Visited the robot-arm rental firm today. They hire arms out to universities, exhibitions and training centres, and want a hand to hire with them: a see-through, human-sized, five-finger left hand, complete with its own wrist and forearm. People should see the works of the hand moving while its covers are on. They expect to take 300 a year.

Their customers' software expects 23 axes of movement, 19 of them driven separately. Each fingertip, the thumb's included, must press with 20 N in the direction in which it closes. With the arm hanging, the four fingers must carry 20 kg as a hook. With the forearm level, the hand must hold 10 kg in the palm. The fingers should close from flat to a full fist within half a second. The wrist has to bend at least 60° toward the palm, 45° back and 35° to either side.

It bolts to an ISO 9409-1-50-4-M6 tool flange. From the arm's face to the longest fingertip it may be 450 mm. The forearm must stay within a 100 mm circle, and the palm, thumb aside, within 95 mm across. The arms have 2.5 kg to spare for the hand itself. They supply 48 V, with 144 W in normal work, and talk CAN FD.

Customers also want contact readings from every fingertip, every finger and the palm, and a depth picture of what the hand is about to grip.

Use is indoors, dry, 10 to 25 °C, with ordinary workshop dust, in shifts of eight hours. The units get a hard life. Strangers drive fingers into tables, and the hand goes out again the next morning. Their technicians do the repairs on their own bench with hand tools, and want to replace one damaged finger or one worn drive without sending the unit back.

The designer's answer:

## What 20 N and 10 kg ask of the joints

I make a finger's three links nearly equal: 24.5, 25 and 25 mm from knuckle to tip. Held straight, 20 N at the tip asks 20 × 74.5 mm = 1.49 N m at the knuckle, 1.0 at the middle joint and 0.5 at the end joint. The thumb is 86 mm from base to tip, which asks 1.72 N m.

The 20 kg hook puts 49 N on each finger. With the knuckle straight and the middle joint square, that acts 12.5 mm out, or 0.61 N m.

The wrist has the hardest job. 10 kg in the palm, 75 mm beyond the bending axis, asks 7.4 N m, and about 7.8 with the hand's weight. With the hand on edge, the sideways axis lies 17 mm lower and sees about 9.5 N m.

## Muscles in the forearm

The strong joints need 15 linear drives: seven of Ø18, six of Ø13 and two of 10 × 13.5 mm, all 85 mm long. The 13 for the digits are 188 mm wide side by side. In a 95 mm palm that means two full layers, 36 mm thick, with no width left for walls or the thumb. It would also hang 810 g beyond the wrist. So all 15 stand in the forearm, where they fill about 60% of a deck of 38.7 mm radius.

Thirteen pull tendons of Ø1 UHMWPE braid, and two push the wrist. The braid breaks at 1.9 kN, against a largest pull of 700 N. How many shifts it lasts round the small sheaves and in its sheath is to be tested.

## Thirteen tendons through one wrist

A bare tendon only 1.2 mm off the bending axis would shift 1.5 mm when the wrist bends 70°, which is 15° at a knuckle. So each tendon runs in a Ø1.8 sheath of fixed length from the forearm to its digit. The price is friction: I expect a finger's sheath to pass about three quarters of the pull and a thumb's two thirds, still to be tested.

The wrist cross has a 12 × 5.6 mm waist, with room for three rows of five sheaths. Thirteen tendons and one harness fill it, and that settles three things:

- Return tendons for the 11 one-way joints would need 24 sheaths, so torsion springs open those joints.
- Driving each finger's end joint would need four more. A crossed steel link ties it to the middle joint instead, which gives 23 axes with 19 driven.
- Spreading the fingers and turning the thumb are left to small gearmotors in the palm.

## Two tendons for three finger joints

A single tendon per finger would leave the knuckle without a drive of its own. So a short tendon bends the knuckle alone, and a long one bends all three joints. At every joint it bends, each takes a whole turn round a hardened sheave, which keeps its arm the same at every angle: 5.7 mm at the knuckle, 4.7 mm beyond.

The short tendon gives 450 N × 0.75 × 5.7 mm = 1.9 N m, against 1.49. The long one keeps about 360 × 0.75 × 0.9 = 243 N at the fingertip. Held straight, 20 N there asks about 172 N of it.

## Spread and thumb

Behind each knuckle lies a Ø8 × 39 gearmotor, whose ten-tooth bevel pinion drives a sector cut to 40 teeth a turn. It is rated at 0.2 N m, so the fingertip resists only 0.2 / 0.083 = 2.4 N sideways. I accept that, since the grip closes across this axis.

The thumb turns on a Ø18 × 24 gearmotor: 2 mN m × 640 × 0.65 = 0.83 N m. Its base tendon gives 700 × 0.67 × 6.4 mm = 3.0 N m, against 1.72. Its middle and end joints need 1.28 and 0.64 N m for 20 N at the tip, and get 450 × 0.67 × 5.7 mm = 1.7 and 450 × 0.67 × 0.95 × 4.7 mm = 1.3. Two slim drives swing it to either side.

## A wrist on two pushrods

One 700 N drive per axis is the obvious layout. At 70° toward the palm, though, the arm shrinks to 8.6 mm, and one drive gives 6.0 N m where a level palm needs 7.8. So two drives work side by side: together they bend the wrist, against each other they swing it sideways. That gives 1400 N × 8.6 mm = 12 N m at 70°, and more at 50° back. Sideways they are rated at 11 N m, against 9.5.

Each rod ends in a bronze crosshead in a steel tube, which keeps the link's side thrust off the drive.

With the wrist straight, each bearing can see 1400 / 2 + 98 / 2 = 749 N; swung 40° aside, I estimate 1.1 kN. A ball bearing of 6 × 13 × 5 mm is rated at about 440 N static, and a larger one needs a thicker ear. A greased bronze bush on a hardened Ø8.5 journal fits the same space and bears 1100 / (8.5 × 3.4) = 38 MPa, of about 80 allowed.

## Materials and making at 300 hands a year

- **Links, palm frame, wrist cross and fork:** 7075, milled. Bearing and pin holes are reamed, and most inside corners are rounded for the cutter.
- **Knuckle crosses, bevel gears and the 26 tendon stops:** stainless 420, metal injection moulded and hardened. There are 1,200 to 7,800 of each a year, small and intricate, which pays for tools. The crosses' bores and the gears' journals are ground afterwards.
- **Finger covers:** clear polycarbonate, moulded, 1,200 of each a year. Their slots have 4° of draft.
- **Thumb covers and palm shells:** clear resin, printed, since 300 of each doesn't carry a mould.
- **Bushes:** phosphor bronze, turned, pressed in and sized.
- **Forearm:** rolled 5052 covers on 6061 decks, with a printed PA12 nose.

Clear TPU pads cover the fingertips, and sheer knit closes the knuckles and the thumb's root.

## Power, heat and wiring

A board above the flange makes 24 V at 15 A and 12 V at 12 A. A main board above it carries the CAN FD link and a fused socket for each drive, opening at the rim. A third board in the palm runs the five gearmotors and gathers the sensors.

Both rails at full rating draw (24 × 15 + 12 × 12) / 48 = 10.5 A before losses, so the arm's supply must stand about 11 A for seconds.

Three 25 mm fans cool the drives. I estimate 3.4 W/K in all, so 144 W gives a rise of 42 K, or 67 °C inside on a 25 °C day. That is too hot: the bare aluminium covers, 0.2 mm outside the outer drives, can be touched, and metal burns skin within a minute from about 51 °C. So the controller must lower a drive's force as far as it takes to keep the drive below 50 °C; the model still allows 70 °C. That leaves 25 K × 3.4 W/K = 85 W for a whole shift on a 25 °C day, still to be measured, as is the flange's rim, which the converters warm. At 45 °C, which 20 K × 3.4 W/K = 68 W reach, the controller is to warn the arm to set its load down. A drive of 90 g takes about 39 W at its rated force and can warm by the last 5 K in some 7 s, so whether that is time enough is to be tested.

Bought in are the drives, gearmotors, ball joints, fans, 11 touch sensors and a stereo depth camera at the wrist.

## Building and mending it

Each finger is built complete on its own base, then located by a dowel and held by two M2 screws. The forearm is stacked from the flange up: boards, rear deck with drives, front deck, guide deck. The hand then goes onto the wrist cross, and the sheaths and tendons are threaded before the shells close. A threaded adjuster takes up each tendon's slack.

A tendon's stop sits in its rod under a hollow screw, so the tendon can be renewed. The stop can't pass through the sheath, however, so changing a finger also costs two new tendons, each potted on the bench. Changing a drive means releasing the tendons and the wrist's links from their rods, taking off the guide and front decks, and the flange with its boards to reach the drive's rear screw.

## Check against the brief

- **Axes:** met, 23 with 19 driven.
- **20 N at each fingertip:** met on joint torque, most narrowly in a finger's long tendon with 243 against 172 N, if the sheaths pass what I expect. Sheath friction is to be tested.
- **20 kg hooked:** 0.61 N m a finger against 1.0 rated, if all four share it. Strength is to be proof-tested.
- **10 kg in the palm:** wrist torque is met at both ends of travel, 12 against 7.8 N m. Strength is to be proof-tested.
- **Fist in 0.5 s:** met, 90° at 218°/s = 0.41 s.
- **Wrist range:** met, 70° and 50° against 60° and 45°, and 40° against 35° to either side. Each axis has its full range only while the other is near its middle.
- **Size:** met. 407 of 450 mm long, 87.5 of 100 mm across the forearm at the camera's corners, 82 of 95 mm across the palm.
- **Mass:** met on estimate. The budget is 1.85 kg, and adding up the parts comes nearer 2.1, of 2.5 allowed. The brakes, guard and couplings have to fit in the difference.
- **Flange, 48 V and CAN FD:** the flange is met, with four M6 on a 50 mm circle. The boards are bare outlines in the model, so their 48 V and CAN FD circuits have to be designed. The buyer must say whether the arm can give the 11 A peaks.
- **144 W for a whole shift:** missed on estimate, with about 85 W on a 25 °C day, or 68 W without the warning, so that the covers can be touched. Stronger fans, or an outer skin that keeps hands off the metal, must be worked out. How long the drives hold the full loads before they reach 45 and 50 °C is to be tested.
- **See-through:** met for the hand. The forearm is closed in aluminium. Whether the drives must show too is a question for the buyer, as clear covers would shed less heat.
- **Touch and depth picture:** sensors fitted everywhere asked. The camera's view past a bent wrist is to be tested.
- **Dust:** to be tested. The skin covers the hand, but the cuff's arch, the gap between cuff and nose and the forearm's air slots are open.
- **Fingers at the wrist:** missed. A finger put into the cuff's arch or the gap below it can be crushed by the wrist's links, so both need a guard, all round the wrist, that moves with it. The gaiters' knit would give way to the finger. A stiffer sleeve has to be worked out, which folds through the wrist's 120° without being caught in the links or covering the camera.
- **Knocks:** missed from the side, to be tested from front and back, and end-on, as when a straight finger is driven into a table. A finger struck from the back can fold, but a straight one struck on its pad side lands on its joints' stops, and a sideways blow goes into its spread gears. Their motor holds only 2.4 N at the fingertip, so each finger needs a coupling that slips above the motor's own force but before the gears break. The torque that breaks them has to be measured, and room has to be found for the coupling.
- **Bench repair:** possible with hand tools, potting resin and silicone for the bonded skin. The time it takes is to be tested.

A load sinks when power is cut, or when the heat limit lowers a drive's force before the load is set down, so holding it then is missed. At least the four long finger drives and the wrist's two need brakes that close without power, yet open by hand to free a caught finger; 43 mm of length and a share of the spare 0.4 kg are free for them. What has to be worked out is a brake within Ø18 that holds the drives' 360 and 700 N, and a release that can be reached with the covers on.

Weak spots still open:

- The springs open the fingers gently, and drag in the sheaths may slow them. If they don't open fully with the palm down, the springs need thicker wire.
- The pins in the wrist links' bronze swivels reach 730 N / (3 × 3.2 mm) = 76 MPa, against about 80 allowed. That is too close for an estimate, so they need a thicker pin in a larger eye.
- The thumb resists only about 7 N sideways at its tip. A harder blow can reach its turning gear, which needs a slipping coupling too.
- The soft cuff rubs on the fork when the wrist bends back beyond about 15°. The guard's sleeve has to clear it.
- Apart from the 360 N drives, the drives' ratings have to be confirmed with a supplier.

The brakes, the guard, the slipping couplings and the thicker pins aren't in the model below yet. I release it only with all four.

design.py (build123d, millimetres) builds the pieces and their assembly, and ends with product, the parts list, where each made piece names the folder of its shop programs. Part 1 of 5:

FILE: design.py
"""Five-finger left hand with wrist and forearm: 23 axes, 19 of them driven.

Cylinders in the forearm pull tendons that bend the digits, and springs open them; gearmotors in the palm spread the fingers and turn the thumb.
A finger's long tendon bends all three of its joints, its short one the knuckle alone. Sheaths carry each tendon's pull through the wrist to the knuckle;
from there on a tendon touches nothing but turning sheaves, round each of which it takes a whole turn. Two tendons swing the thumb to either side.
Each link is drawn about its own joint: x along the joint's axis, y toward the palm side, z toward the tip.
"""

import cmath
import functools
import math
from bisect import bisect
from collections import namedtuple
from itertools import accumulate

from build123d import *


X, Y, Z = Vector(1, 0, 0), Vector(0, 1, 0), Vector(0, 0, 1)
PITCH = {1.6: 0.35, 2: 0.4, 2.5: 0.45, 3: 0.5, 4: 0.7, 6: 1}
TIGHT, PLAY, RING_TIGHT = 0.02, 0.03, 0.01  # seats are reamed undersize and bushes turned oversize; a bush is pressed flush or to its collar, and the press then pushes a sizing ball through it
LEAD_IN, DRILL_POINT = 0.3, 0.6  # the rise of a 118 degree point
Bore = namedtuple("Bore", "at along d depth kind through sink pitch", defaults=("drill", True, 0, None))

# ---- Axes and pose
WRIST_Z, YAW_DROP = 214, 17  # the yaw axis lies below the cuff
PITCH_RANGE, YAW_RANGE, SPREAD_RANGE, BEND_RANGE = (-50, 70), 40, 20, 90
KNUCKLE, PROXIMAL, MIDDLE, DISTAL = 8.5, 24.5, 25, 25
Finger = namedtuple("Finger", "x z fan spread bend curl")
FINGERS = {"index": Finger(30, 107, 9, -1, 0, 12), "middle": Finger(10, 113, 3, -6.5, 21, 37.5), "ring": Finger(-10, 108, -7, -4, 0, 66), "little": Finger(-30, 95.5, -19, -11, 0, 33.5)}
THUMB_AT, THUMB_TILT, THUMB_PIVOT = (27, 15, 54), 15, (7.5, -10)
THUMB_TURN, THUMB_LIFT, THUMB_BEND, THUMB_CURL = 23, 6, 16.5, 5
TURN_RANGE, LIFT_RANGE, THUMB_CURL_RANGE = 100, 45, 85
METACARPAL, THUMB_PROXIMAL, THUMB_DISTAL = 13.5, 32, 32

# ---- Finger links
# A joint's tendon arm, the diameters of its pin and bush, the radii of its hub and its spring's mandrel, the depth of its fork, and the bar behind its tongue
Hinge = namedtuple("Hinge", "arm pin bush hub mandrel depth bar")
KNUCKLE_HINGE, CURL_HINGE = Hinge(5.7, 3, 4, 3.6, 4.3, 4.9, (7, 10.2)), Hinge(4.7, 2, 3, 4.2, 3.8, 5.5, (5.5, 7.5))
Stack = namedtuple("Stack", "hinge sheaves tongue end")  # what lies along a joint's bush: the sheaves' middles, the link's tongue, and the end of its mandrel
KNUCKLE_STACK, THUMB_STACK = Stack(KNUCKLE_HINGE, (-4.5, -1.5), (0, 1.9), 5.95), Stack(KNUCKLE_HINGE, (-4.5, 4.5), (-3, -1.1), 3)
CURL_STACK, END_STACK = Stack(CURL_HINGE, (-3.4,), (-1.9, -0.1), 2.3), Stack(CURL_HINGE, (-2.4,), (-0.9, 2.3), 2.3)
KNUCKLE_PIN, KNUCKLE_BUSH, JOINT_PIN, JOINT_BUSH = *KNUCKLE_HINGE[1:3], *CURL_HINGE[1:3]
PIN_SEAT = JOINT_PIN + TIGHT  # the small dowels slip in, and are set with retaining compound
BONE, SPINE, RAIL, YOKE, CORNER, LUG_FILLET = 2.5, 1.9, 1.8, 2.4, 1.25, 0.85  # half a link's depth, half a spine's width
MIDDLE_FORK, END_FORK, THUMB_FORK = ((-4.95, 3.9), (-6.1, 6.1)), ((-3.9, 3.9), (-5.1, 5.1)), ((-4.95, 2.35), (-6.3, 3.7))  # inner and outer faces of the cheeks
HEEL, TOE, STOP_GAP = -0.8, 2.4, 0.1  # a tongue's heel lands on its fork's floor just past straight, its toe just past a right angle
CRANK, ROCKER, CRANK_ANGLE, EYE, CRANK_PIN_L, LITTLE_COUPLER = 3.4, 3.65, 135, 1.7, 4, 0.4  # the coupler's pins; the little finger's coupler is that much longer, and hooks its tip
COUPLER_X, COUPLER_T, COUPLER_BOW, COUPLER_DEPTH, COUPLER_LANE = 2.34, 1.52, (1.45, 2.2), 2.3, 0.7
CORD, CORD_HOLE, FLARE = 1, 1.3, 1.9  # pre-stretched UHMWPE braid that breaks at 1.9 kN
SHEAVE_W, SHEAVE_RIM, SHEAVE_LIP, JOURNAL_PLAY = 2.95, 0.4, 0.4, 0.04  # the groove takes two lays of tendon side by side
STOP_D, STOP_L, STOP_NOSE, STOP_CONE, SPIKE = 3.2, 5, 2.4, (2.2, 4), (0.9, 2, 3.6)  # at each end a tendon's strands are splayed round a spike, wedged in a taper and potted
ANCHOR_LEAN, ANCHOR_SEAT, TIP_LEAN, TIP_LUG, LUG_RIM = 45, 7, 20, (5.4, 7), 1.6  # a tendon runs straight from its last sheave into its stop: its lean to the back, and how far
SHEATH, SHEATH_BEND, SOCKET, SOCKET_DEPTH = 1.8, 6, 1.9, 2  # flat steel coil with a PTFE liner of 1.2 bore

# ---- What the links carry
PAD_BRIDGE, PAD_BED, THUMB_PAD_BED, PAD_Z, THUMB_PAD_Z = ((-2.6, 1.2), 4.3), 5.8, 5.2, 14.3, 19.5
TIP_SLANT, BLADE, TIP_BED, THUMB_TIP_BED, TIP_BAY = 15, (-3.5, -1.5), (-0.1, 22.2), (2.4, 23.5), 2.4  # a link ends with its sensor's bed, which slants as the pad does
Ear = namedtuple("Ear", "x z back front")  # what a cover's screw goes through
PROXIMAL_EAR, MIDDLE_EAR, THUMB_EAR, DISTAL_EAR = Ear(3.2, 12, 1, BONE), Ear(-1.5, 12, 1, BONE), Ear(-3.7, 18, -BONE, -1), Ear(0, 17.8, *BLADE)
EAR_REACH, PILOT_FLOOR, DISTAL_PEG, PEG = 1.8, -6.5, 9.4, (2, 1.7)
THUMB_PLATE, TIP_SCREW, TIP_SCREW_AT, TIP_SCREW_PITCH, HEAD_SEAT = ((-1.2, 3.2), 2), (1.6, 8), (1.2, 3.45, 9.4), 4.2, 2.5  # the row starts beyond the joint's sweep
COIL_GAP, LEG_OVER = 0.01, 0.3
MAGNET, HALL, PAD, TIP_SENSOR, PALM_PAD = (2, 1), (1.6, 1, 2.5), (7, 3.2, 5.5), (6, 0.8, 8), (16, 5.5, 12)
MAGNET_ANGLE, MAGNET_SINK, MAGNET_INSET, HALL_Y = 124, 0.1, 0.4, 0.85  # each magnet passes its sensor at half bend

# ---- Knuckle and spread drive
BALL_R, BALL_Z, CHEEK_R, CROSS_SLOT, CROSS_FLOOR, CROSS_FACE, CROSS_FOOT, EAR_PLAY = 7.5, 3.8, 3.3, 6.05, 2.1, 3.5, -3.5, 0.2
CROSS_EYES, CROSS_LUG, LUG_PIER = ((-5, 5), (-2, 10)), (-2.2, 1.7), ((4.2, 6.2), 1.2)  # x and lean of the long and the short tendon as they leave their sheaths; the bridge's foot, its reach round them, and its far end
EARS, EAR_R, BASE_TOP, BASE_FOOT, BASE_HALF, FOOT_FACE = (3.6, 5.5), 3, -5.5, -21, 5.3, 2.6
BASE_SCREWS, BASE_DOWEL, BASE_SOLE = ((1, -9.5), (1, -19)), (3.5, -16.2), (-0.9, -7)  # the sole's edges: the sheaths run beside it
MOTOR_Y, COLLAR, COLLAR_R, MOTOR_D, GEARBOX_L, MOTOR_L = -9.6, (-14.5, -12), 4.2, 8, 16, 39
MOTOR_NOSE, MOTOR_SHAFT, MOTOR_FLAT, MOTOR_SHAFT_END, MOTOR_SEAMS = (6, 0.75), 1.5, 0.5, -7.2, (2, GEARBOX_L, 33.5, 36.5)
MODULE, PINION_TEETH, SECTOR_TEETH, SECTOR_GAPS, FACE_WIDTH, SHIFT, BACKLASH = 0.4, 10, 40, 7, 2.4, 0.3, 0.08
SECTOR_BACK, SECTOR_WEB, SECTOR_HUB, SHAFT_FLAT, FLAT_HALF = -5.7, -7, 2.8, 1.2, 1.6
SECTOR_SHOULDER = (4.6, -EARS[1] - TIGHT)  # its diameter and face: it runs on the rear ear's bush and sets the depth of the mesh
ARCH_POSTS, ARCH_Y, ARCH_Z, ARCH_R, ARCH_BOW = (3.1, 4.3), (-10.8, -8.6), (-5.1, -3.4), 2.3, 9  # holds the bush of the pinion's tip; the gaiter's hem is bonded to its bowed back

# ---- Thumb base
DRUM_D, DRUM_L, DRUM_PILOT, DRUM_SHAFT, DRUM_SHAFT_L = 18, 24, 7, 4, 9.5
DRIVE_PIN, DRIVE_PIN_Z, NECK, NECK_BUSH_L = (1.5, 8), -7, 4.5, 2.8
DRUM_SCREWS = [(round(7.2 * math.cos(math.radians(a)), 2), round(7.2 * math.sin(math.radians(a)), 2)) for a in (155, 288)]
BRACKET_TOP, BRACKET_R, BRACKET_EAR, BRACKET_EAR_R, BRACKET_ARM = 2, 9.7, (-19.3, -16.3), 4.5, (-7.2, -2.2)
BRACKET_LUG, BRACKET_FOOT, BRACKET_SCREW, FOOT_PIN = ((-14.4, -9.4), (-6.3, 11)), 5, (2.5, 10), (-22, 10)
BRACKET_DOWEL, *BRACKET_SCREWS = ((sum(BRACKET_LUG[0]) / 2, z) for z in (-3.8, 1, 8.5))
CARRIER_HALF, CARRIER_Z, CARRIER_HUB, BARREL_R, BARREL_END, BASE_PIN, PULLEY_R = 4, (-16, -4.8), (-0.3, -11.6, 5), 3.5, 9.5, 4, 6.4
BASE_MANDREL, SPRING_POST, POST_REACH = 4.5, (1.2, -7.2), 6
PULLEY_HUB, PULLEY_RIM, PULLEY_GROOVE, BASE_CORD, BASE_SOCKET = 4.4, 0.4, 1.1, (8.75, 6), (0.7, 1.4)  # the socket's x and depth
BARREL_LAND, BASE_PIN_THREAD, BASE_BUSH = (6, 9.95), (2.5, 5), (7, 9, 0.8)  # the bush's outside, and its flange
BASE_FORK, BASE_CHEEK_R, BASE_YOKE, BASE_LUG, YOKE_CHAMFER = (10, 12), 5, (7.1, 9.7), (7, 7.6), 2.2  # the chamfer lands on the bracket at full lift
THUMB_ENTRY, HORN_AT, SWING_SOCKET, CROSS_SOLE = -60, (7.6, -6.3), (7.2, 1.6), 1.3  # the thumb's sheaths reach its cross from the back; the swing's tendons pull on two horns
METACARPAL_SCREW, METACARPAL_BOSS = 7.6, (3, -1.4, 5.6)
FOOT_JOURNAL = 3  # the carrier's foot pin floats in a bush, and the motor's shaft sets its height
WRIST_BEARING = (6, 13, 5, 15, 1.1)  # bore, outside, width, flange

# ---- Palm and wrist
FRAME_Y, PLATEAU_Y, FRAME_FLOOR, FRAME_FOOT = (8.6, 11.1), 4.6, 1.5, 13
BASE_BED, SHEATH_LANE, PLATEAU_END, FRAME_RIB, FRAME_RIB_Y = ((-BASE_HALF - 0.5, BASE_HALF + 0.5), BASE_FOOT - 0.7, -11.5), ((-BASE_HALF - 0.5, 0.5), -30), 94, 3.8, 0.6  # recesses in the frame's thick part
FRAME_RIBS = (((-20.95, 15), (-20.95, 28), (-23, 40), (-22.5, 47), (-13, 59), (-13.5, 74)), ((9.6, 30), (10.6, 38), (2, 46), (0.8, 73)))  # under the sheaths, then between their lanes
WRIST_EARS, WRIST_EAR_R, EAR_HOLE, EAR_HOLE_D, EAR_LOBE = (19, 22.9), 8.5, (-4.7, -7.4), 1.2, 1.8
SWIVEL_AT, SWIVEL_HALF, SWIVEL_R, SWIVEL_DROP, SWIVEL_PIN, EYE_PIN = (13.4, 16, 5.5), 2.6, 3.3, 7, (4, 10), (3, 8)  # each link meets the palm in a swivel on two pins
SWIVEL_LUGS, LINK_EYE = ((8.7, 10.7), (16.1, 18.1)), (1.45, 2.7, 2.5, 3)  # the eye's half thickness, its radius, and half its neck and its shank
LUG_WEB = 8  # the foot of the web that ties each pair of lugs to the frame and its ear
SHELL_POSTS, POST_L = ((-11, 23.5), (21, 23.5), (0.8, 79), (17, 80.5)), 17
PALM_SCREWS, PALM_PAD_AT, PALM_PAD_Y = ((-24.4, 39), (-28, 58), (17, 91)), (-6, 90), 13.9  # the pad stands proud of the shell
PALM_PAD_FEET = (((-14, 2), (84, 86)), ((-14, -8.4), (92, 94.6)), ((-1, 2), (92, 95.8)))  # clear of the ring finger's screws
PALM_CEILING, PALM_PROPS = 16.5, ((-24.5, 47), (-24.5, 72), (-21, 84), (9, 31), (0, 82), (-11, 82))  # the shell is thick over the board, and stands on the frame round it
RANGER_AT, RANGER_WINDOW = (-5.5, 70.9), 7  # the distance sensor looks through the palm shell
PALM_BOARD_AT, PALM_BOARD, PALM_BOARD_SCREWS = (-5.5, 11.9, 57.5), (31, 45, 1), ((-18, 45.5), (7, 45.5), (-16.8, 70.5))
GUIDE_Z, GUIDE_HALF, GUIDE_SCREWS, GUIDE_BACK, GUIDE_WINDOWS = (14, 19), 18.5, (-15.2, 6.5), -4.4, ((-11.8, 4), (9, 17))  # one for the fingers' sheaths, one for the thumb's
BAND_HALF, LEAD_SLOT = 2.8, (-5.5, 29, 24, 5.2)
WRIST_JOURNAL, WRIST_COLLAR, COLLAR_ROOM = 8.5, (11, 0.9), (11.3, 1)  # the wrist's bearings are plain: diameter and depth of the inner ring's thrust collar, and of its recess
CROSS_DEPTH, CROSS_POST, CROSS_LAND, WAIST = 4.5, 12.5, 8, 6  # the lands back the bearings' inner rings
HUB_HALF, HUB_DEPTH = 11, 8  # the cross's bottom swells to a hub round its waist and the yaw trunnions
FORK_EARS, FORK_EAR_R, FORK_ARM, FORK_BRIDGE, FORK_LEGS, FORK_DEPTH_Y, FORK_WINDOW = (8.4, 12.3), 8.3, 6, (174, 179), (17.8, 23.4), 8.4, (12.6, (-7.8, 4.5))
FORK_SCREWS, FORK_DOWELS = [(sx * 20.5, sy * 4) for sx in (-1, 1) for sy in (-1, 1)], [(-20.5, 0), (20.5, 0)]
LINK_L, LINK_D, EYE_SHANK, CUP_SHANK, STUD_RISE, STUD_FLATS, WRIST_STROKE = 51, 5, 13, 12, 6.5, 7, (-20, 12)
SLIDE_BORE, SLIDE_D, SLIDE_Z, CROSSHEAD_L, CROSSHEAD_BORE, CROSSHEAD_FLOOR, CROSSHEAD_NOTCH = 14, 16, (132, 173), 10, 11.2, (1.2, 2.7), (2.5, 1.2)  # the floor: under the stud, and beside it

# ---- Forearm
FOREARM_R, DECK_R, COVER_T = 41.25, 38.7, 1.21
ADAPTER_Z, ADAPTER_R, FLANGE_Z, FLANGE_RIM = (3, 11.5), 31, (4, 15), 12
ADAPTER_BORE, ADAPTER_DISH = 25, (18.5, 5.5)  # the dish's radius and floor
REAR_DECK, FRONT_DECK, GUIDE_DECK, GUIDE_R = (41, 45), (130, 134), (157, 161), 35.5
FLANGE_CIRCLE, FLANGE_PILOT = 50, 31.5  # the tool's side of ISO 9409-1-50-4-M6: the adapter is bolted to the arm, and the flange goes over it
ADAPTER_SCREWS, ADAPTER_SCREW_Z = (20, 90, 160, 195, 270, 345), 8  # unevenly, so that the hand fits one way only
POSTS = [(sx * x, y) for x, y in ((26.5, 23.5), (29.3, -20.1)) for sx in (-1, 1)]
GUIDE_POSTS = [(sx * x, y) for x, y in ((26.2, 17), (20, -14.6)) for sx in (-1, 1)]
BOARD_POSTS = [(sx * x, y) for x, y in ((19.5, 18.5), (22.3, -15.3)) for sx in (-1, 1)]
POWER_BOARD_Z, MAIN_BOARD_Z, BOARD_R, BOARD_T, BOARD_FLAT = 18, 31.6, 31.5, 1.6, -29.5  # 12 apart: the header's pins go 5 into their socket
HEADER_PITCH, HEADER_ROWS, HEADER_PIN, HEADER_SOCKET = 2.54, 12, (0.64, 6), (1, 8.5)  # side and length of a pin, and of its way in the socket
CONVERTERS, GAP_PAD = ((10.8, -3.1), (-17.5, -3.1)), (16, 18, 4)  # a soft pad under each converter's transistors leads their heat into the flange; the board squeezes it to 3
FAN, FAN_Y, FAN_PITCH, FAN_FOOT, FAN_BRACKET_T, FAN_TONGUE = (25, 6), 30.5, 20, (6, 34.2), 1.9, (4, 3)
FAN_Z = [65 + k * (FAN[0] + 0.2) for k in range(3)]
CYLINDER_L, LARGE, MEDIUM, SLIM = 85, (18,), (13,), (10, 13.5)
LARGE_PILOT, LARGE_ROD, SMALL_PILOT, SMALL_ROD = 10, 6, 7, 5
ROD_HOME, ROD_THREAD, LONG_STROKE, SHORT_STROKE = 133.2, (4, 6.5), 35, 19  # the z of a rod's tapped end when it is right in
RING = [(round(29.5 * math.sin(math.radians(a)), 2), round(-29.5 * math.cos(math.radians(a)), 2)) for a in (-74, -37, 0, 37, 74)]
LARGE_AT = dict(zip(("little curl", "ring curl", "thumb base", "middle curl", "index curl"), RING)) | {"wrist ulnar": (-14.5, 19.4), "wrist radial": (14.5, 19.4)}
MEDIUM_AT = {"little knuckle": (-28.5, 8.5), "ring knuckle": (-11.7, 4), "middle knuckle": (-11.7, -9.1), "index knuckle": (11.7, -9.1), "thumb curl": (11.7, 4), "thumb bend": (28.5, 8.5)}
SLIM_AT = {"thumb swing": (0, 4.5), "thumb return": (0, -9.5)}
SLIDES_AT = [at for name, at in LARGE_AT.items() if "wrist" in name]
# The fans blow between the wrist's cylinders. Some air goes on between the others; the rest passes the decks by a window, comes back by holes and notches, and runs along the rear ones
# Their 2 l/s, the covers and the flange shed 3.4 W/K, a rise of 42 K at 144 W. Each cylinder reports its temperature, and the controller lowers its force above 70 C
VENT, BACK_VENT, RIM_VENTS, RIM_VENT, FAN_LEAD = (21.8, 10.8, 9.6), (6.6, -19.3, 9), (251.5, 288.5), (37, 5.5), (16.5, 30.6)
LEAD_OFFSET, HARNESS_AT, CAMERA, CAMERA_Y, CAMERA_LEAD = 4.8, (0, 13.5), (33.9, 13.5, 32.5), 34.5, ((0, 31), (-16.5, 30.6))
CYLINDERS = LARGE_AT | MEDIUM_AT | SLIM_AT
TENDONS = [f"{name} {joint}" for name in reversed(FINGERS) for joint in ("curl", "knuckle")] + ["thumb curl", "thumb bend", "thumb return", "thumb base", "thumb swing"]  # as they lie in the wrist
LONG_TENDONS = [f"{name} curl" for name in FINGERS]
Adjuster = namedtuple("Adjuster", "d pitch bore floor thread flats head")  # heights count from the guide deck's top, with the adjuster screwed 1.5 out
BUSH, CUP, CUP_NUT = Adjuster(3, 0.5, CORD_HOLE, 4, (-5, 2.7), 5, (3.8, 6)), Adjuster(8, 0.5, 6.4, 10.4, (-9.5, 1.5), 6, (11.4, 13.4)), (8, 10, 2)
ANCHOR, ANCHOR_FLATS, ANCHOR_HEAD = 4, 5, 1.5  # the length of the hollow screw that holds a tendon's stop in its rod
BAND_X, BAND_PITCH, BAND_Y, FAN_OUT, GROMMET = -10.4, 1.85, -1.2, (-2.4, 48), (3.6, 5, 6.4, 0.8)  # the grommets' bore, outside and flange
COVER_SCREWS, COVER_SCREW_Z, NOSE_SCREWS = (25, 155), (sum(REAR_DECK) / 2, sum(FRONT_DECK) / 2), {"front": (25, 155), "back": (251.5, 288.5)}
NOSE_PROFILE, NOSE_WALL = [(DECK_R + COVER_T, 135), (39.3, 145), (37.8, 156), (37.3, 164), (36.5, 174), (32.5, 182)], 1.5

# ---- Sockets. On the palm board: x and z of the mouth, the way it opens, ways, and the board's side
PALM_SOCKETS = {"ring motor": (-15.9, 35, -Z, 6, 1), "harness": (-5.5, 35, -Z, 7, 1), "index motor": (4.9, 35, -Z, 6, 1), "little motor": (-10.45, 35, -Z, 6, -1), "middle motor": (-0.55, 35, -Z, 6, -1),
                "thumb motor": (10, 62, X, 6, 1), "thumb": (10, 52.6, X, 4, 1), "index": (5.6, 80, Z, 4, 1), "middle": (-5.5, 80, Z, 4, 1), "ring": (-16.4, 80, Z, 4, 1), "little": (-21, 60, -X, 4, 1)}
# Round the main board's rim, opening outward: the angle of each. The large cylinders' and the fans' lie under the board
RIM_SOCKETS = {"little curl": 194, "ring curl": 238, "thumb base": 267, "middle curl": 302, "index curl": 346, "wrist radial": 22, "wrist ulnar": 158, "fan": 62,
               "little knuckle": 163, "ring knuckle": 191, "middle knuckle": 242, "thumb return": 271, "index knuckle": 299, "thumb curl": 349, "thumb bend": 17, "thumb swing": 72, "harness": 107}
RIM_MOUTH, RIM_PLUG, CAMERA_SOCKET, INLET_X, HEADER_Y = 30, 1, (-9, 28), 7, 2.5

# ---- Skin. Rows: along the link, across from and to, back, front, fullness
WALL, SHELL_WALL, SKIN_WALL, SEAM, CUFF_TOP = 1.05, 1.3, 1, 0.1, 26
SLOT_DRAFT, SLOT_FLOOR, SLOT_REACH = 4, -3.4, 5.8
RIB, RIB_PLAY, RIB_DROP, COVER_SCREW_L = 1.2, 0.1, 1.2, 5
MIDDLE_R, END_R, TIP_R, THUMB_END_R, THUMB_TIP_R = 8.1, 7.5, 7, 8.5, 10  # the covers' round ends
PROXIMAL_ROWS = [(-4, -9, 9, -9.2, 9.2, 2.5), (2, -9, 9, -9.2, 9.2, 2.5), (10, -8.8, 8.8, -8.9, 8.9, 2.4), (20, -8.4, 8.4, -8.4, 8.4, 2.4), (PROXIMAL + MIDDLE_R, -8, 8, -MIDDLE_R, MIDDLE_R, 2.4)]
MIDDLE_ROWS = [(4.3, -8.4, 8.4, -8.5, 8.5, 2.4), (10, -8, 8, -8.1, 8.1, 2.4), (17, -7.5, 7.5, -7.7, 7.7, 2.6), (MIDDLE + END_R, -7.2, 7.2, -END_R, END_R, 2.6)]
DISTAL_ROWS = [(4.3, -7.5, 7.5, -7.7, 7.7, 2.4, 0), (9, -7.3, 7.3, -7.6, 7.4, 2.3, -0.6), (14, -6.9, 6.9, -7.5, 6.3, 2.2, -1.6), (DISTAL, -6.1, 6.1, -7.4, 4.8, 2.1, -2.6)]
METACARPAL_ROWS = [(5, -13.9, 13.9, -13.2, 12, 2.6, 0), (13, -13.9, 13.9, -12.7, 12, 2.6, 0), (22, -13.4, 13.4, -12, 11.5, 2.6, 0)]
METACARPAL_CUT, METACARPAL_GAP = (17, 22), BRACKET_R + 0.6  # where the slanted end crosses the link's axis, and its slant; the shell is open toward the drum
THUMB_PROXIMAL_ROWS = [(3, -11.2, 11.2, -12.7, 10.6, 2.3, 0), (7, -11, 11, -12.6, 9.9, 2.3, 0), (11, -10.8, 10.8, -12.3, 9.2, 2.3, 0), (16, -10.4, 10.4, -11.6, 8.6, 2.3, 0), (24, -9.7, 9.7, -10.2, 8.3, 2.3, 0),
                       (THUMB_PROXIMAL + THUMB_END_R, -9.2, 9.2, -THUMB_END_R, THUMB_END_R, 2.4, 0)]
THUMB_DISTAL_ROWS = [(4.8, -9.3, 9.3, -8, 8.9, 2.4, 0), (10, -9.3, 9.3, -7.3, 9, 2.3, 0), (14, -9.1, 9.1, -6.8, 8.7, 2.2, -0.3), (18, -8.7, 8.7, -6.4, 7.9, 2.2, -1), (22, -8, 8, -6.1, 6.4, 2.2, -1.8),
                     (25, -7.1, 7.1, -5.8, 4.7, 2.1, -2.4), (28, -5.7, 5.7, -5.5, 2.6, 2.1, -3), (THUMB_DISTAL, -7, 7, -6.2, 3.8, 2.1, -3.2)]
CUFF_ROWS = [(-6, -27, 27, -15.5, 24, 2.6, 0), (6, -26.8, 26.8, -15.5, 24, 2.6, 0), (13, -26.2, 28.7, -15.8, 21.8, 2.6, 0), (19, -26, 34.6, -16.2, 20, 2.6, 0), (CUFF_TOP - SEAM, -26.5, 41, -17, 19, 2.7, 0)]
CUFF_ARCH = (22, 10, 6)  # half its width, its top, and its corners' radius
PALM_ROWS = [(CUFF_TOP, -29.5, 41, -17, 19, 2.7, 0), (36, -34, 42.2, -17, 20.2, 2.7, 0), (48, -37.8, 42.5, -17, 20.2, 2.7, 0), (62, -39, 42.2, -17, 19.5, 2.8, 0), (78, -39.2, 39.6, -17.2, 19, 3, -1),
             (92, -39.4, 38.6, -17.2, 17.2, 3.5, -2), (101, -39.4, 38.6, -16.4, 16.9, 3.5, -2), (107, -39, 38.4, -15, 13.9, 3.5, -2), (135, -39, 38.4, -14.8, 13.7, 3.5, -2)]
THUMB_OPENING = ((18, 25), (10.5, 37), (10.5, 75), (17, 81), (50, 81), (50, 25))  # in the palm shell, under the web
# Sheer stretch knit closes the skin over the knuckles and round the thumb. These rows are its inside
WEB_ROWS = [(-54, -21, 7, -26, 50, 2.6, 0), (-46, -21.5, 10.5, -22.6, 50, 2.6, 0), (-38, -22, 13.5, -18.2, 50, 2.6, 0), (-32, -22, 14.8, -15.2, 50, 2.6, 0), (-26, -21.8, 15.2, -13.8, 50, 2.6, 0), (-20, -21, 15.2, -13.2, 49, 2.6, 0),
            (-15.5, -19.5, 15, -12.9, 45, 2.6, 0), (-13.4, -18.3, 14.9, -12.8, 35, 2.6, 0), (-12, -17.5, 14.8, -12.8, 23.5, 2.6, 0), (-9.5, -16.3, 14.6, -12.7, 17.2, 2.6, 0), (-6, -15, 14.3, -12.6, 13.6, 2.6, 0),
            (-2, -14, 13.8, -12.6, 11.7, 2.6, 0), (3, -12.3, 12.2, -12.4, 11, 2.5, 0.6), (9, -11, 11, -11.2, 11.3, 2.3, 1.8), (16, -10.4, 10.4, -8.9, 11.9, 2.3, 3.3)]
CLOTH, WEB_BEND, WEB_TURN, WEB_RISE, WEB_TRIM = 0.3, 5, 40, 28, ((-25.6, 23), (-30, 34), (-19, 35))  # the boot is cut square to its own axes
GAITERS = {"Knuckle gaiter": [(-4.7, -8.9, 8.9, -11.9, 11.3, 2.2, 0), (-2.5, -9, 9, -11.8, 11, 2.3, 0), (2.5, -9.05, 9.05, -10.2, 10.3, 2.55, 0), (10.5, -9.05, 9.05, -9.25, 9.3, 2.5, 0), (19.5, -8.8, 8.8, -8.9, 8.9, 2.4, 0)],
           "Middle knuckle gaiter": [(-4.7, -8.9, 8.9, -11.9, 11.6, 2.2, 0), (-2.5, -9, 9, -11.8, 11.6, 2.3, 0), (8, -9.05, 9.05, -10.1, 11.9, 2.55, 0), (15.6, -8.95, 8.95, -7.15, 12.25, 2.45, 2.7)],
           "Thumb gaiter": [(-8, -9.8, 9.8, -9.55, 9.1, 2.3, 0.7), (0, -9.35, 9.35, -8.7, 9.05, 2.4, 0), (5, -9.35, 9.35, -8.05, 9.05, 2.4, 0), (10.5, -9.35, 9.35, -7.3, 9.05, 2.3, 0)]}
BEAD, BEAD_W, BEAD_H = ((-31, 42), (-26, 45.5), (-19.5, 52.5), (-15.5, 62), (-16, 74), (-15.5, 87), (-13, 99)), 1.8, 0.5  # the back shell's ridge beside the little finger
NAIL, NAIL_H = (10, 11), 0.3  # the thumb nail's width, and where it starts
ALONG_Z = Plane((0, 0, 0), x_dir=(0, 0, 1), z_dir=(0, 1, 0))


# ---- Where the links lie
def bent(length, angle):
    return Pos(0, 0, length) * Rot(-angle, 0, 0)


CRANK_PIN, ROCKER_PIN = cmath.rect(CRANK, math.radians(CRANK_ANGLE)), cmath.rect(ROCKER, -math.radians(CRANK_ANGLE))  # z + iy
COUPLER_L = {name: abs(MIDDLE + ROCKER_PIN - CRANK_PIN) + LITTLE_COUPLER * (name == "little") for name in FINGERS}


def linkage(name, curl):
    """The end joint's angle, and the coupler's against the proximal link, at that angle of the middle joint."""
    span = MIDDLE - CRANK_PIN * cmath.rect(1, -math.radians(curl))
    rocker = cmath.phase(span) - math.acos((COUPLER_L[name] ** 2 - abs(span) ** 2 - ROCKER**2) / (2 * abs(span) * ROCKER))
    return math.degrees(rocker) + CRANK_ANGLE, curl + math.degrees(cmath.phase(span + cmath.rect(ROCKER, rocker)))


HAND = Pos(0, 0, WRIST_Z)
SEAT = {name: Pos(f.x, 0, f.z) * Rot(0, f.fan, 0) for name, f in FINGERS.items()}
THUMB_SEAT = Pos(THUMB_AT) * Rot(0, -THUMB_TILT, 0)
AT = {"forearm": Location(), "wrist cross": HAND, "palm": HAND}
for name, f in FINGERS.items():
    end, swing = linkage(name, f.curl)
    AT[f"{name} base"] = HAND * SEAT[name]
    AT[f"{name} pinion"] = AT[f"{name} base"] * Pos(0, MOTOR_Y, 0) * Rot(0, 0, f.spread * SECTOR_TEETH / PINION_TEETH)
    AT[f"{name} cross"] = AT[f"{name} base"] * Rot(0, f.spread, 0)
    AT[f"{name} proximal"] = AT[f"{name} cross"] * bent(KNUCKLE, f.bend)
    AT[f"{name} middle"] = AT[f"{name} proximal"] * bent(PROXIMAL, f.curl)
    AT[f"{name} distal"] = AT[f"{name} middle"] * bent(MIDDLE, end)
    AT[f"{name} coupler"] = AT[f"{name} proximal"] * Pos(0, CRANK_PIN.imag, 0) * bent(PROXIMAL + CRANK_PIN.real, swing)
AT["thumb bracket"] = HAND * THUMB_SEAT
AT["thumb carrier"] = AT["thumb bracket"] * Rot(0, 0, THUMB_TURN)
THUMB_HINGE = Pos(THUMB_PIVOT[0], 0, THUMB_PIVOT[1]) * Rot(0, 0, 90) * Rot(90, 0, 0)
AT["thumb metacarpal"] = AT["thumb carrier"] * THUMB_HINGE * bent(0, THUMB_LIFT)
AT["thumb cross"] = AT["thumb metacarpal"] * Pos(0, 0, METACARPAL)
AT["thumb proximal"] = AT["thumb cross"] * bent(KNUCKLE, THUMB_BEND)
AT["thumb distal"] = AT["thumb proximal"] * bent(THUMB_PROXIMAL, THUMB_CURL)


def spot(place, x=0, y=0, z=0):
    return (place * Pos(x, y, z)).position


def turned_to(place, way):
    return spot(place, *way) - spot(place)


def flat(place, x, z):
    """A point of a seat, as x and z of the hand."""
    p = spot(place, x, 0, z)
    return round(p.X, 2), round(p.Z, 2)


# ---- Features
def slab(x, y, z, mode=Mode.ADD):
    x, y, z = sorted(x), sorted(y), sorted(z)
    add(Solid.make_box(x[1] - x[0], y[1] - y[0], z[1] - z[0], Plane((x[0], y[0], z[0]))), mode=mode)


def rod(at, along, d, length, mode=Mode.ADD):
    add(Solid.make_cylinder(d / 2, length, Plane(at, z_dir=along)), mode=mode)


def both(v):
    return -v, v


def both_sides(point):
    return [(-point[0], point[1]), point]


def patch(u, v, mode=Mode.ADD):
    with Locations((sum(u) / 2, sum(v) / 2)):
        Rectangle(abs(u[1] - u[0]), abs(v[1] - v[0]), mode=mode)


def disc(u, v, r, mode=Mode.ADD):
    with Locations((u, v)):
        Circle(r, mode=mode)


def outline(points, mode=Mode.ADD):
    turn = sum(a[0] * b[1] - b[0] * a[1] for a, b in zip(points, [*points[1:], points[0]]))
    Polygon(*(points if turn > 0 else points[::-1]), align=None, mode=mode)


def lever(p, r, q, s):
    """Two eyes and the tangents between them."""
    a, b = complex(*p), complex(*q)
    sides = [(b - a) / abs(b - a) * cmath.rect(1, way * math.acos((r - s) / abs(b - a))) for way in (1, -1)]
    disc(*p, r)
    disc(*q, s)
    outline([(c.real, c.imag) for c in (a + r * sides[0], b + s * sides[0], b + s * sides[1], a + r * sides[1])])


def corners(sketch, inside):
    """The inside or the outside corners of a sketch."""
    found = []
    for face in sketch.faces():
        for v in face.vertices():
            ways = [e % 0 if (e @ 0 - Vector(v)).length < 1e-5 else -(e % 1) for e in face.edges() if min((e @ t - Vector(v)).length for t in (0, 1)) < 1e-5]
            if len(ways) == 2 and (middle := ways[0] + ways[1]).length > 0.05 and face.is_inside(Vector(v) + middle.normalized() * 0.02) != inside:
                found.append(v)
    return found


def core_depth(b):
    """How deep the drill goes: a blind thread has room for the tap's lead."""
    return b.depth + (2 * (b.pitch or PITCH[b.d]) if b.kind == "tap" and not b.through else 0)


def bores(table):
    for b in table:
        rod(b.at, b.along, b.d, b.depth, Mode.SUBTRACT)
        if core_depth(b) > b.depth:
            rod(b.at, b.along, b.d - (b.pitch or PITCH[b.d]), core_depth(b), Mode.SUBTRACT)
        if b.kind == "seat":
            add(Solid.make_cone(b.d / 2, 0, DRILL_POINT * b.d / 2, Plane(b.along * b.depth + b.at, z_dir=b.along)), mode=Mode.SUBTRACT)
        if b.sink:
            add(Solid.make_cone(b.sink / 2, b.d / 2, (b.sink - b.d) / 2, Plane(b.at, z_dir=b.along)), mode=Mode.SUBTRACT)


def reamed(at, along, d, depth, through=True):
    return Bore(at, along, d, depth, "ream", through, round(d + 2 * LEAD_IN, 1))


def far_mouth(b):
    """The lead-in at the other end of a through bore."""
    return Bore(Vector(b.at) + b.along * b.depth, -b.along, b.d, LEAD_IN, "mouth", False, b.sink)


def tapped(at, along, d, depth, through=False, pitch=None):
    return Bore(at, along, d, depth, "tap", through, 0, pitch)


def sunk(at, along, d, depth, printed=False):
    """Clearance and countersink for an ISO 10642 screw."""
    return Bore(at, along, {2: 2.4 if printed else 2.2, 3: 3.4}[d], depth, "drill", True, round(2.24 * d, 2))


def turned(profile):
    with BuildPart() as part:
        with BuildSketch(Plane.XZ):
            outline(profile)
        revolve(axis=Axis.Z)
    return part.part


# ---- Lofted skins
def section(x, y0, y1, z0, z1, n, mid, side, warp):
    """A superellipse across X at x, or its half above (1) or below (-1) mid."""
    y, half, edges = (y0 + y1) / 2, (y1 - y0) / 2, []
    for high in (z1 - mid, z0 - mid):
        turns = [k * math.pi / 200 for k in range(201)]
        fine = [warp(Vector(x, y + half * math.copysign(abs(math.cos(t)) ** (2 / n), math.cos(t)), mid + high * (abs(math.sin(t)) ** (2 / n) if 0 < k < 200 else 0))) for k, t in enumerate(turns)]
        run = [0, *accumulate((b - a).length for a, b in zip(fine, fine[1:]))]
        spots = [(bisect(run, s := run[-1] * k / 12) - 1, s) for k in range(1, 12)]
        points = [fine[0], *(fine[i] + (fine[i + 1] - fine[i]) * ((s - run[i]) / (run[i + 1] - run[i])) for i, s in spots), fine[-1]]
        edges.append(Edge.make_spline(points, [Vector(0, 0, math.copysign(run[-1] / 12, way * high)) for way in (1, -1)], parameters=list(range(13)), scale=False))
    return Wire([edges[side < 0], Edge.make_line(edges[0] @ 1, edges[0] @ 0)] if side else edges)


def rounded(row, depth, barrel):
    """Rows that close an end over depth: a dome, or a knuckle that is round about the joint's axis."""
    x, y0, y1, z0, z1, n, mid = row
    y, out = (y0 + y1) / 2, []
    for f in (1, 0.99, 0.97, 0.93, 0.87, 0.8, 0.7, 0.6, 0.5, 0.4, 0.3, 0.2, 0.12):
        wide = f ** (2 / n) if barrel else f
        out.append((x - depth * (1 - math.sqrt(1 - f * f)), y + (y0 - y) * wide, y + (y1 - y) * wide, mid + (z0 - mid) * f, mid + (z1 - mid) * f, n, mid))
    return out


def even(rows, count=22):
    """Rows at even steps, on curves that pass through the given ones and never overshoot them."""
    steps = [math.hypot(b[0] - a[0], max(abs(v - u) for u, v in zip(a[1:5], b[1:5]))) for a, b in zip(rows, rows[1:])]
    rates = [[(v - u) / h for u, v in zip(a, b)] for a, b, h in zip(rows, rows[1:], steps)]
    slopes = [rates[0], *([2 * p * q / (p + q) if p * q > 0 else 0 for p, q in zip(a, b)] for a, b in zip(rates, rates[1:])), rates[-1]]
    out = []
    for i in range(count):
        s, k = i * sum(steps) / (count - 1), 0
        while k < len(steps) - 1 and s > steps[k]:
            s, k = s - steps[k], k + 1
        t, h = s / steps[k], steps[k]
        out.append([(1 + 2 * t) * (1 - t) ** 2 * a + t * (1 - t) ** 2 * h * p + t * t * (3 - 2 * t) * b + t * t * (t - 1) * h * q for a, b, p, q in zip(rows[k], rows[k + 1], slopes[k], slopes[k + 1])])
    return out


def body(rows, wall=0, dome=0, barrel=False, side=0, warp=lambda p: p, at=ALONG_Z):
    """A smooth solid through rows. With wall: the room inside, which runs past open ends and past the seam of a half."""
    rows = [(*r[:6], r[6] if len(r) > 6 else (r[3] + r[4]) / 2) for r in rows]
    if wall:
        slope = lambda k, i: (rows[min(k + 1, len(rows) - 1)][i] - rows[max(k - 1, 0)][i]) / (rows[min(k + 1, len(rows) - 1)][0] - rows[max(k - 1, 0)][0])
        rows = [(r[0], *(r[i] + wall * math.hypot(1, slope(k, i)) * (1 if i % 2 else -1) for i in range(1, 5)), *r[5:]) for k, r in enumerate(rows)]
        rows[0], rows[-1] = (rows[0][0] - 0.3, *rows[0][1:]), (rows[-1][0] + (-wall if dome else 0.3), *rows[-1][1:])
    if dome:
        rows = rows[:-1] + [r for r in rounded(rows[-1], dome - wall, barrel) if r[0] > rows[-2][0] + 1]
    return Solid.make_loft([at * section(*r[:6], r[6] - side * 0.2 * bool(wall), side, warp) for r in even(rows)])


def arched(p):
    """Bows the palm's upper rows to the arch of the knuckles."""
    ease = lambda t: (t := min(max(t, 0), 1)) ** 2 * (3 - 2 * t)
    return p + X * ease((p.X - 40) / 50) * ease((134 - p.X) / 28) * (8 - 0.0135 * (p.Y - 8.5) ** 2)


# ---- Fingers
def cord_hole(x, y, z0, z1, sink=0):
    """A tendon's way out of its sheath or into its stop. Its mouth is flared where a countersink has room; tumbling rounds them all."""
    return Bore((x, y, z0), Z if z1 > z0 else -Z, CORD_HOLE, abs(z1 - z0), sink=sink)


def sheath_socket(at, along, depth=SOCKET_DEPTH):
    return Bore(at, along, SOCKET, depth, "flat", False)


def off_sheave(hinge, x, lean, z=0):
    """Axes where a tendon meets or leaves its sheave: z along the tendon, which leans that much to the back."""
    return Pos(x, 0, z) * Rot(lean, 0, 0) * Pos(0, hinge.arm, 0)


def lanes(x):
    """Where a tendon runs onto the sheave at x, and off it: it works its way toward the link's middle."""
    return x + math.copysign(CORD / 2, x), x - math.copysign(CORD / 2, x)


def last_run(stack, lean):
    return off_sheave(stack.hinge, lanes(stack.sheaves[-1])[1], lean)


def side_view(place, *points):
    return [tuple(spot(place, 0, y, z))[1:] for y, z in points]


def sheave_profile(hinge):
    root, rim = hinge.arm - CORD / 2, hinge.arm + SHEAVE_LIP
    half = [(hinge.bush / 2, SHEAVE_W / 2), (rim, SHEAVE_W / 2), (rim, SHEAVE_W / 2 - SHEAVE_RIM), (root, SHEAVE_W / 2 - SHEAVE_RIM)]
    return half + [(r, -z) for r, z in half[::-1]]


def make_knuckle_sheave():
    return turned(sheave_profile(KNUCKLE_HINGE))


def make_joint_sheave():
    return turned(sheave_profile(CURL_HINGE))


def tongue_holes(stack):
    """The bush's seat, and the magnet's in the hub's rim."""
    h, out = stack.hinge, Z.rotate(Axis.X, -MAGNET_ANGLE)
    rim = max(h.hub, h.mandrel)
    return [reamed((stack.end, 0, 0), -X, h.bush, stack.end - stack.tongue[0]),
            Bore(X * (stack.tongue[1] - MAGNET_INSET) + out * rim, -out, MAGNET[0] + 0.05, rim - h.hub + MAGNET_SINK + MAGNET[1], "flat", False)]


def sprung_tongue(stack, braced=False):
    """The end of a link that lies in a fork: a heel and a toe for the stops, and a mandrel for the spring."""
    h = stack.hinge
    reach = h.depth - STOP_GAP
    with BuildPart() as tongue:
        with BuildSketch(Plane.YZ.offset(stack.tongue[0])) as side:
            Circle(h.hub)
            patch((-BONE, HEEL), (-reach, 0))
            patch((-BONE, reach), (TOE, h.bar[0]))
            if braced:  # as deep at the back as at the toe, and run out over the bar in two gussets
                edge = [(reach, TOE), (reach, h.bar[0]), (BONE, h.bar[1])]
                outline(edge + [(-y, z) for y, z in edge[::-1]])
            fillet(corners(side, True), LUG_FILLET)
        extrude(amount=stack.tongue[1] - stack.tongue[0])
        rod((stack.tongue[1], 0, 0), X, 2 * h.mandrel, stack.end - stack.tongue[1])
    return tongue.part


def yoke_z(length):
    return length - CURL_HINGE.depth - YOKE, length - CURL_HINGE.depth

def link_fork(faces, length):
    with BuildPart() as end:
        with BuildSketch(Plane.YZ.offset(faces[1][0])):
            disc(0, length, BONE)
            patch(both(BONE), (yoke_z(length)[0], length))
        extrude(amount=faces[1][1] - faces[1][0])
        slab(faces[0], both(BONE), (yoke_z(length)[1], length + BONE), Mode.SUBTRACT)
    return end.part


def screw_ear(ear):
    slab((ear.x - EAR_REACH, ear.x + EAR_REACH), (ear.back, ear.front), (ear.z - EAR_REACH, ear.z + EAR_REACH))


def ear_hole(ear):
    return Bore((ear.x, ear.back, ear.z), Y, 1.8, ear.front - ear.back)


def link_holes(stack, faces, length, ear):
    left, right = faces[1]
    return tongue_holes(stack) + [reamed((right, 0, length), -X, PIN_SEAT, right - left), ear_hole(ear)]


def anchor_holes(stack):
    """A slanted seat for the short tendon's stop in the bar behind the tongue, and the tendon's way into it."""
    run = last_run(stack, ANCHOR_LEAN)
    mouth, back, d = spot(run, z=ANCHOR_SEAT + STOP_L), -turned_to(run, Z), STOP_D + 0.1
    return [Bore(mouth, back, d, STOP_L - DRILL_POINT * (d - STOP_NOSE) / 2, "seat", False), Bore(mouth, back, CORD_HOLE, STOP_L + 3)]


CRANK_AT = (CRANK_PIN.imag, PROXIMAL + CRANK_PIN.real)
PROXIMAL_HOLES = [*link_holes(KNUCKLE_STACK, MIDDLE_FORK, PROXIMAL, PROXIMAL_EAR), *anchor_holes(KNUCKLE_STACK), Bore((MIDDLE_FORK[1][1], *CRANK_AT), -X, PIN_SEAT, MIDDLE_FORK[1][1] - MIDDLE_FORK[0][1], "ream")]
THUMB_PROXIMAL_HOLES = link_holes(THUMB_STACK, THUMB_FORK, THUMB_PROXIMAL, THUMB_EAR) + anchor_holes(THUMB_STACK)
MIDDLE_HOLES = link_holes(CURL_STACK, END_FORK, MIDDLE, MIDDLE_EAR)


def make_proximal_link():
    """An open frame of two bars and two slim rails. A bridge over it carries the touch pad."""
    bar, yoke, (inner, outer) = KNUCKLE_HINGE.bar, yoke_z(PROXIMAL), MIDDLE_FORK
    with BuildPart() as link:
        add([sprung_tongue(KNUCKLE_STACK), link_fork(MIDDLE_FORK, PROXIMAL)])
        with BuildSketch(Plane.XZ) as frame:
            patch(outer, (bar[0], yoke[1]))
            patch(both(inner[0]), (bar[1], yoke[0]), Mode.SUBTRACT)
            fillet(corners(frame, True), CORNER)
        extrude(amount=BONE, both=True)
        with BuildSketch(Plane.YZ.offset(PAD_BRIDGE[0][0])):
            patch((BONE, PAD_BED), (bar[0], yoke[1]))
            patch((BONE, PAD_BRIDGE[1]), (bar[1], yoke[0]), Mode.SUBTRACT)
        extrude(amount=PAD_BRIDGE[0][1] - PAD_BRIDGE[0][0])
        with BuildSketch(Plane.YZ.offset(inner[1])):
            lever((0, PROXIMAL), BONE, CRANK_AT, EYE + 0.1)
            lever((0, yoke[1]), BONE, CRANK_AT, EYE + 0.1)
        extrude(amount=outer[1] - inner[1])
        screw_ear(PROXIMAL_EAR)
        bores(PROXIMAL_HOLES)
    return link.part


def make_thumb_proximal_link():
    """A slim spine with a bed for the touch pad, and a post for the next link's toe. Its tendon pulls beside the tongue."""
    bar, yoke = KNUCKLE_HINGE.bar, yoke_z(THUMB_PROXIMAL)
    with BuildPart() as link:
        add([sprung_tongue(THUMB_STACK, braced=True), link_fork(THUMB_FORK, THUMB_PROXIMAL)])
        with BuildSketch(Plane.XZ) as frame:
            patch((THUMB_EAR.x, THUMB_STACK.sheaves[1] + SPINE), bar)
            patch(both(SPINE), (bar[0], yoke[1]))
            patch(THUMB_FORK[1], yoke)
            fillet(corners(frame, True), CORNER)
        extrude(amount=BONE, both=True)
        slab(both(SPINE), (BONE, THUMB_PAD_BED), (THUMB_PAD_Z - PAD[2] / 2, yoke[1]))
        screw_ear(THUMB_EAR)
        bores(THUMB_PROXIMAL_HOLES)
    return link.part


def make_middle_link():
    """A frame of two rails: one lies under the tendon, and the coupler runs along the outside of the other."""
    bar, yoke, (inner, outer), flank = CURL_HINGE.bar, yoke_z(MIDDLE), END_FORK, CURL_STACK.end - STOP_GAP
    with BuildPart() as link:
        add([sprung_tongue(CURL_STACK), link_fork(END_FORK, MIDDLE)])
        with BuildSketch(Plane.XZ) as frame:
            patch((outer[0], flank), (bar[0], yoke[1]))
            patch((outer[0] + RAIL, MIDDLE_EAR.x + EAR_REACH), (bar[1], yoke[0]), Mode.SUBTRACT)  # the screw's ear ties the two rails
            fillet(corners(frame, True), CORNER)
        extrude(amount=BONE, both=True)
        slab((flank, inner[1]), (-BONE, COUPLER_LANE), yoke, Mode.SUBTRACT)
        screw_ear(MIDDLE_EAR)
        bores(MIDDLE_HOLES)
    return link.part


def slanted(y, z):
    """Axes at a point of a last link, whose z slants toward the nail."""
    return Pos(0, y, z) * Rot(TIP_SLANT, 0, 0)


def tip_lug(stack, foot):
    """The slanted wall behind which a long tendon's stop lies, down to foot under the tendon."""
    return side_view(last_run(stack, TIP_LEAN), (-foot, TIP_LUG[0]), (LUG_RIM, TIP_LUG[0]), (LUG_RIM, TIP_LUG[1]), (-foot, TIP_LUG[1]))


def tip_eye(stack):
    run = last_run(stack, TIP_LEAN)
    return Bore(spot(run, z=TIP_LUG[0]), turned_to(run, Z), CORD_HOLE, TIP_LUG[1] - TIP_LUG[0])


DISTAL_HOLES = [tongue_holes(END_STACK)[0], Bore((END_STACK.end, ROCKER_PIN.imag, ROCKER_PIN.real), -X, PIN_SEAT, END_STACK.end - END_STACK.tongue[0], "ream"), tip_eye(END_STACK),
                ear_hole(DISTAL_EAR), Bore((0, BLADE[0], DISTAL_PEG), Y, PEG[0], BLADE[1] - BLADE[0])]
DISTAL_SIDE = tip_eye(END_STACK).at.X - LUG_RIM


def make_distal_link():
    """Runs on under the pad to the fingertip: the tendon's lug, a bay for its stop, and the sensor's bed with a bay for the cover's screw."""
    lug, (heel,) = tip_lug(END_STACK, 2.6), side_view(slanted(*TIP_BED), (0, -TIP_SENSOR[2]))
    wall = [(BLADE[0], TIP_LUG[1]), (-BONE, lug[0][1]), *lug, (BLADE[1], lug[-1][1]), (BLADE[1], DISTAL_PEG), (BLADE[0], DISTAL_PEG)]
    with BuildPart() as link:
        with BuildSketch(Plane.YZ.offset(END_STACK.end)) as side:
            lever((0, 0), CURL_HINGE.hub, (ROCKER_PIN.imag, ROCKER_PIN.real), EYE + 0.3)
            outline([(-BONE, 0), *wall[1:4], (lug[1][0], 0)])
            fillet([v for v in corners(side, True) if v.X < 0], LUG_FILLET)
        extrude(amount=END_STACK.tongue[0] - END_STACK.end)
        with BuildSketch(Plane.YZ.offset(END_STACK.end)):
            outline(wall)
        extrude(amount=DISTAL_SIDE - END_STACK.end)
        with BuildSketch(Plane.YZ.offset(END_STACK.end)) as blade:
            patch(BLADE, (DISTAL_PEG, TIP_BED[1]))
            outline([(BLADE[0], heel[1]), heel, TIP_BED, (BLADE[0], TIP_BED[1])])
            patch((BLADE[1], BONE), (DISTAL_EAR.z - TIP_BAY, DISTAL_EAR.z + TIP_BAY), Mode.SUBTRACT)
            fillet(corners(blade, True), LUG_FILLET)
        extrude(amount=-SPINE - END_STACK.end)
        bores(DISTAL_HOLES)
    return link.part


TIP_SCREW_WAY = Y.rotate(Axis.X, -TIP_SLANT)
TIP_SCREW_SEATS = [Vector(TIP_SCREW_AT) + Z * k * TIP_SCREW_PITCH - TIP_SCREW_WAY * TIP_SCREW[1] for k in range(3)]
THUMB_DISTAL_HOLES = [*tongue_holes(CURL_STACK), tip_eye(CURL_STACK), *(tapped(at + TIP_SCREW_WAY * (TIP_SCREW[1] - 2), TIP_SCREW_WAY, TIP_SCREW[0], 3.6, True) for at in TIP_SCREW_SEATS)]


def make_thumb_distal_link():
    """A slanted wall for the tendon's stop, and a thin plate under the pad, which carries the sensor and takes the cover's three screws."""
    (near, far), under = THUMB_PLATE
    lug, (heel, toe) = tip_lug(CURL_STACK, 2.6), side_view(slanted(*THUMB_TIP_BED), (0, -TIP_SENSOR[2]), (-RIB, 0))
    with BuildPart() as link:
        add(sprung_tongue(CURL_STACK))
        slab((CURL_STACK.tongue[0], CURL_STACK.end), both(BONE), CURL_HINGE.bar)
        slab(CURL_STACK.tongue, (0, heel[0]), CURL_HINGE.bar)
        with BuildSketch(Plane.YZ.offset(far)):
            outline(lug)
        extrude(amount=tip_eye(CURL_STACK).at.X - LUG_RIM - far)
        with BuildSketch(Plane.YZ.offset(far)):
            outline([(under, TIP_LUG[1]), lug[1], (heel[0], CURL_HINGE.bar[1]), heel, THUMB_TIP_BED, toe, (under, toe[1] - (under - toe[0]) / math.tan(math.radians(TIP_SLANT)))])
        extrude(amount=near - far)
        bores(THUMB_DISTAL_HOLES)
    return link.part


def coupler_holes(length):
    return [Bore((COUPLER_X + COUPLER_T, 0, z), -X, JOINT_PIN + PLAY, COUPLER_T, "ream") for z in (0, length)]


def coupler_plate(length):
    """Crosses from the proximal link's palm side to the distal link's back, and bows round both joint pins.
    Like a leaf chain's plate it is hardened, and swings on hardened pins with molybdenum grease."""
    path = [(0, 0), COUPLER_BOW, (-COUPLER_BOW[0], length - COUPLER_BOW[1]), (0, length)]
    with BuildPart() as plate:
        with BuildSketch(Plane.YZ.offset(COUPLER_X)) as side:
            lever(path[1], COUPLER_DEPTH / 2, path[2], COUPLER_DEPTH / 2)
            lever(path[0], EYE, path[1], COUPLER_DEPTH / 2)
            lever(path[3], EYE, path[2], COUPLER_DEPTH / 2)
            fillet(corners(side, True), EYE)
        extrude(amount=COUPLER_T)
        bores(coupler_holes(length))
    return plate.part


def make_coupler():
    return coupler_plate(COUPLER_L["index"])


def make_little_coupler():
    return coupler_plate(COUPLER_L["little"])


def cross_eye(x, lean, run, depth=SOCKET_DEPTH):
    """A sheath's socket in a cross, at that run before the knuckle's sheave, and the tendon's way out of it."""
    place = off_sheave(KNUCKLE_HINGE, x, lean, KNUCKLE)
    along = turned_to(place, Z)
    return [sheath_socket(spot(place, z=-run - 0.6), along, depth + 0.6), Bore(spot(place, z=-run - 0.6), along, CORD_HOLE, run - 1)]


CROSS_PINS = [reamed((BALL_R, 0, KNUCKLE), -X, KNUCKLE_PIN + TIGHT, 2 * BALL_R), reamed((0, -CROSS_FACE, 0), Y, KNUCKLE_PIN, 2 * CROSS_FACE), tapped((0, 0, CROSS_FOOT), Z, 2, -CROSS_FOOT - 1, True)]
KNUCKLE_EYES = [cross_eye(x, lean, (KNUCKLE - CROSS_LUG[0] + KNUCKLE_HINGE.arm * math.sin(math.radians(lean))) / math.cos(math.radians(lean))) for x, lean in CROSS_EYES]
THUMB_EYES = [cross_eye(lanes(x)[0], THUMB_ENTRY, (CROSS_FACE + KNUCKLE_HINGE.arm * math.cos(math.radians(THUMB_ENTRY))) / math.sin(math.radians(-THUMB_ENTRY)), 1.6) for x in THUMB_STACK.sheaves]
CROSS_HOLES = CROSS_PINS + [b for eye in KNUCKLE_EYES for b in eye]
THUMB_CROSS_HOLES = CROSS_PINS + [b for eye in THUMB_EYES for b in eye] + [cord_hole(*at, 0, CROSS_FLOOR, FLARE) for at in both_sides(HORN_AT)]


def anvil(stack):
    """Stands on a cross's floor under the link's tongue: it carries the Hall sensor and meets the heel and the toe."""
    slab([sum(stack.tongue) / 2 + x for x in both(HALL[0] / 2)], both(CROSS_FACE - STOP_GAP), (CROSS_FLOOR, KNUCKLE - stack.hinge.depth))


def knuckle_ball():
    """The cross before it is drilled: a slotted ball, with a bridge round the front ear that takes the two sheaths. The walls of its two pockets meet the base's ears just past the spread's range."""
    mouths = [tuple(eye[0].at + eye[0].along * SOCKET_DEPTH)[:2] for eye in KNUCKLE_EYES]
    with BuildPart() as ball:
        with BuildSketch(Plane.XZ):
            with Locations((0, (BALL_Z + KNUCKLE) / 2)):
                SlotCenterToCenter(KNUCKLE - BALL_Z, 2 * BALL_R, rotation=90)
            patch((0, BALL_R), (CROSS_FOOT, KNUCKLE + CROSS_SLOT), Mode.INTERSECT)
        revolve(axis=Axis.Z)
        slab(both(BALL_R + 1), both(EARS[1]), (CROSS_FOOT, KNUCKLE + BALL_R), Mode.INTERSECT)
        slab(both(CROSS_SLOT), both(BALL_R), (CROSS_FLOOR, KNUCKLE + BALL_R), Mode.SUBTRACT)
        with BuildSketch(Plane.YZ):  # blunts the cheeks' rims
            lever((0, KNUCKLE), CHEEK_R, (0, CROSS_FLOOR), CHEEK_R + STOP_GAP)
            patch(both(BALL_R), (CROSS_FOOT, CROSS_FLOOR))
        extrude(amount=BALL_R + 1, both=True, mode=Mode.INTERSECT)
        with BuildSketch(Plane.XY.offset(CROSS_LUG[0])):
            lever(mouths[0], CROSS_LUG[1], mouths[1], CROSS_LUG[1])
            lever(mouths[1], CROSS_LUG[1], *LUG_PIER)
            lever((LUG_PIER[0][0], 0), LUG_PIER[1], *LUG_PIER)
            patch((-CROSS_SLOT, -EAR_R), (0, mouths[0][1]))
        extrude(amount=CROSS_FLOOR - CROSS_LUG[0])
        for s in (-1, 1):
            with BuildSketch(Plane.XZ.offset(s * CROSS_FACE)):
                lever((0, 0), EAR_R + EAR_PLAY, (0, -BALL_R), EAR_R + EAR_PLAY + BALL_R * math.sin(math.radians(SPREAD_RANGE)))
            extrude(amount=s * (EARS[1] + EAR_PLAY - CROSS_FACE), mode=Mode.SUBTRACT)
        anvil(KNUCKLE_STACK)
    return ball.part


def make_knuckle_cross():
    """Spreads about y and bends about x. It is hardened; its Hall sensor is calibrated in place, with the steel behind it."""
    with BuildPart() as cross:
        add(knuckle_ball())
        bores(CROSS_HOLES)
    return cross.part
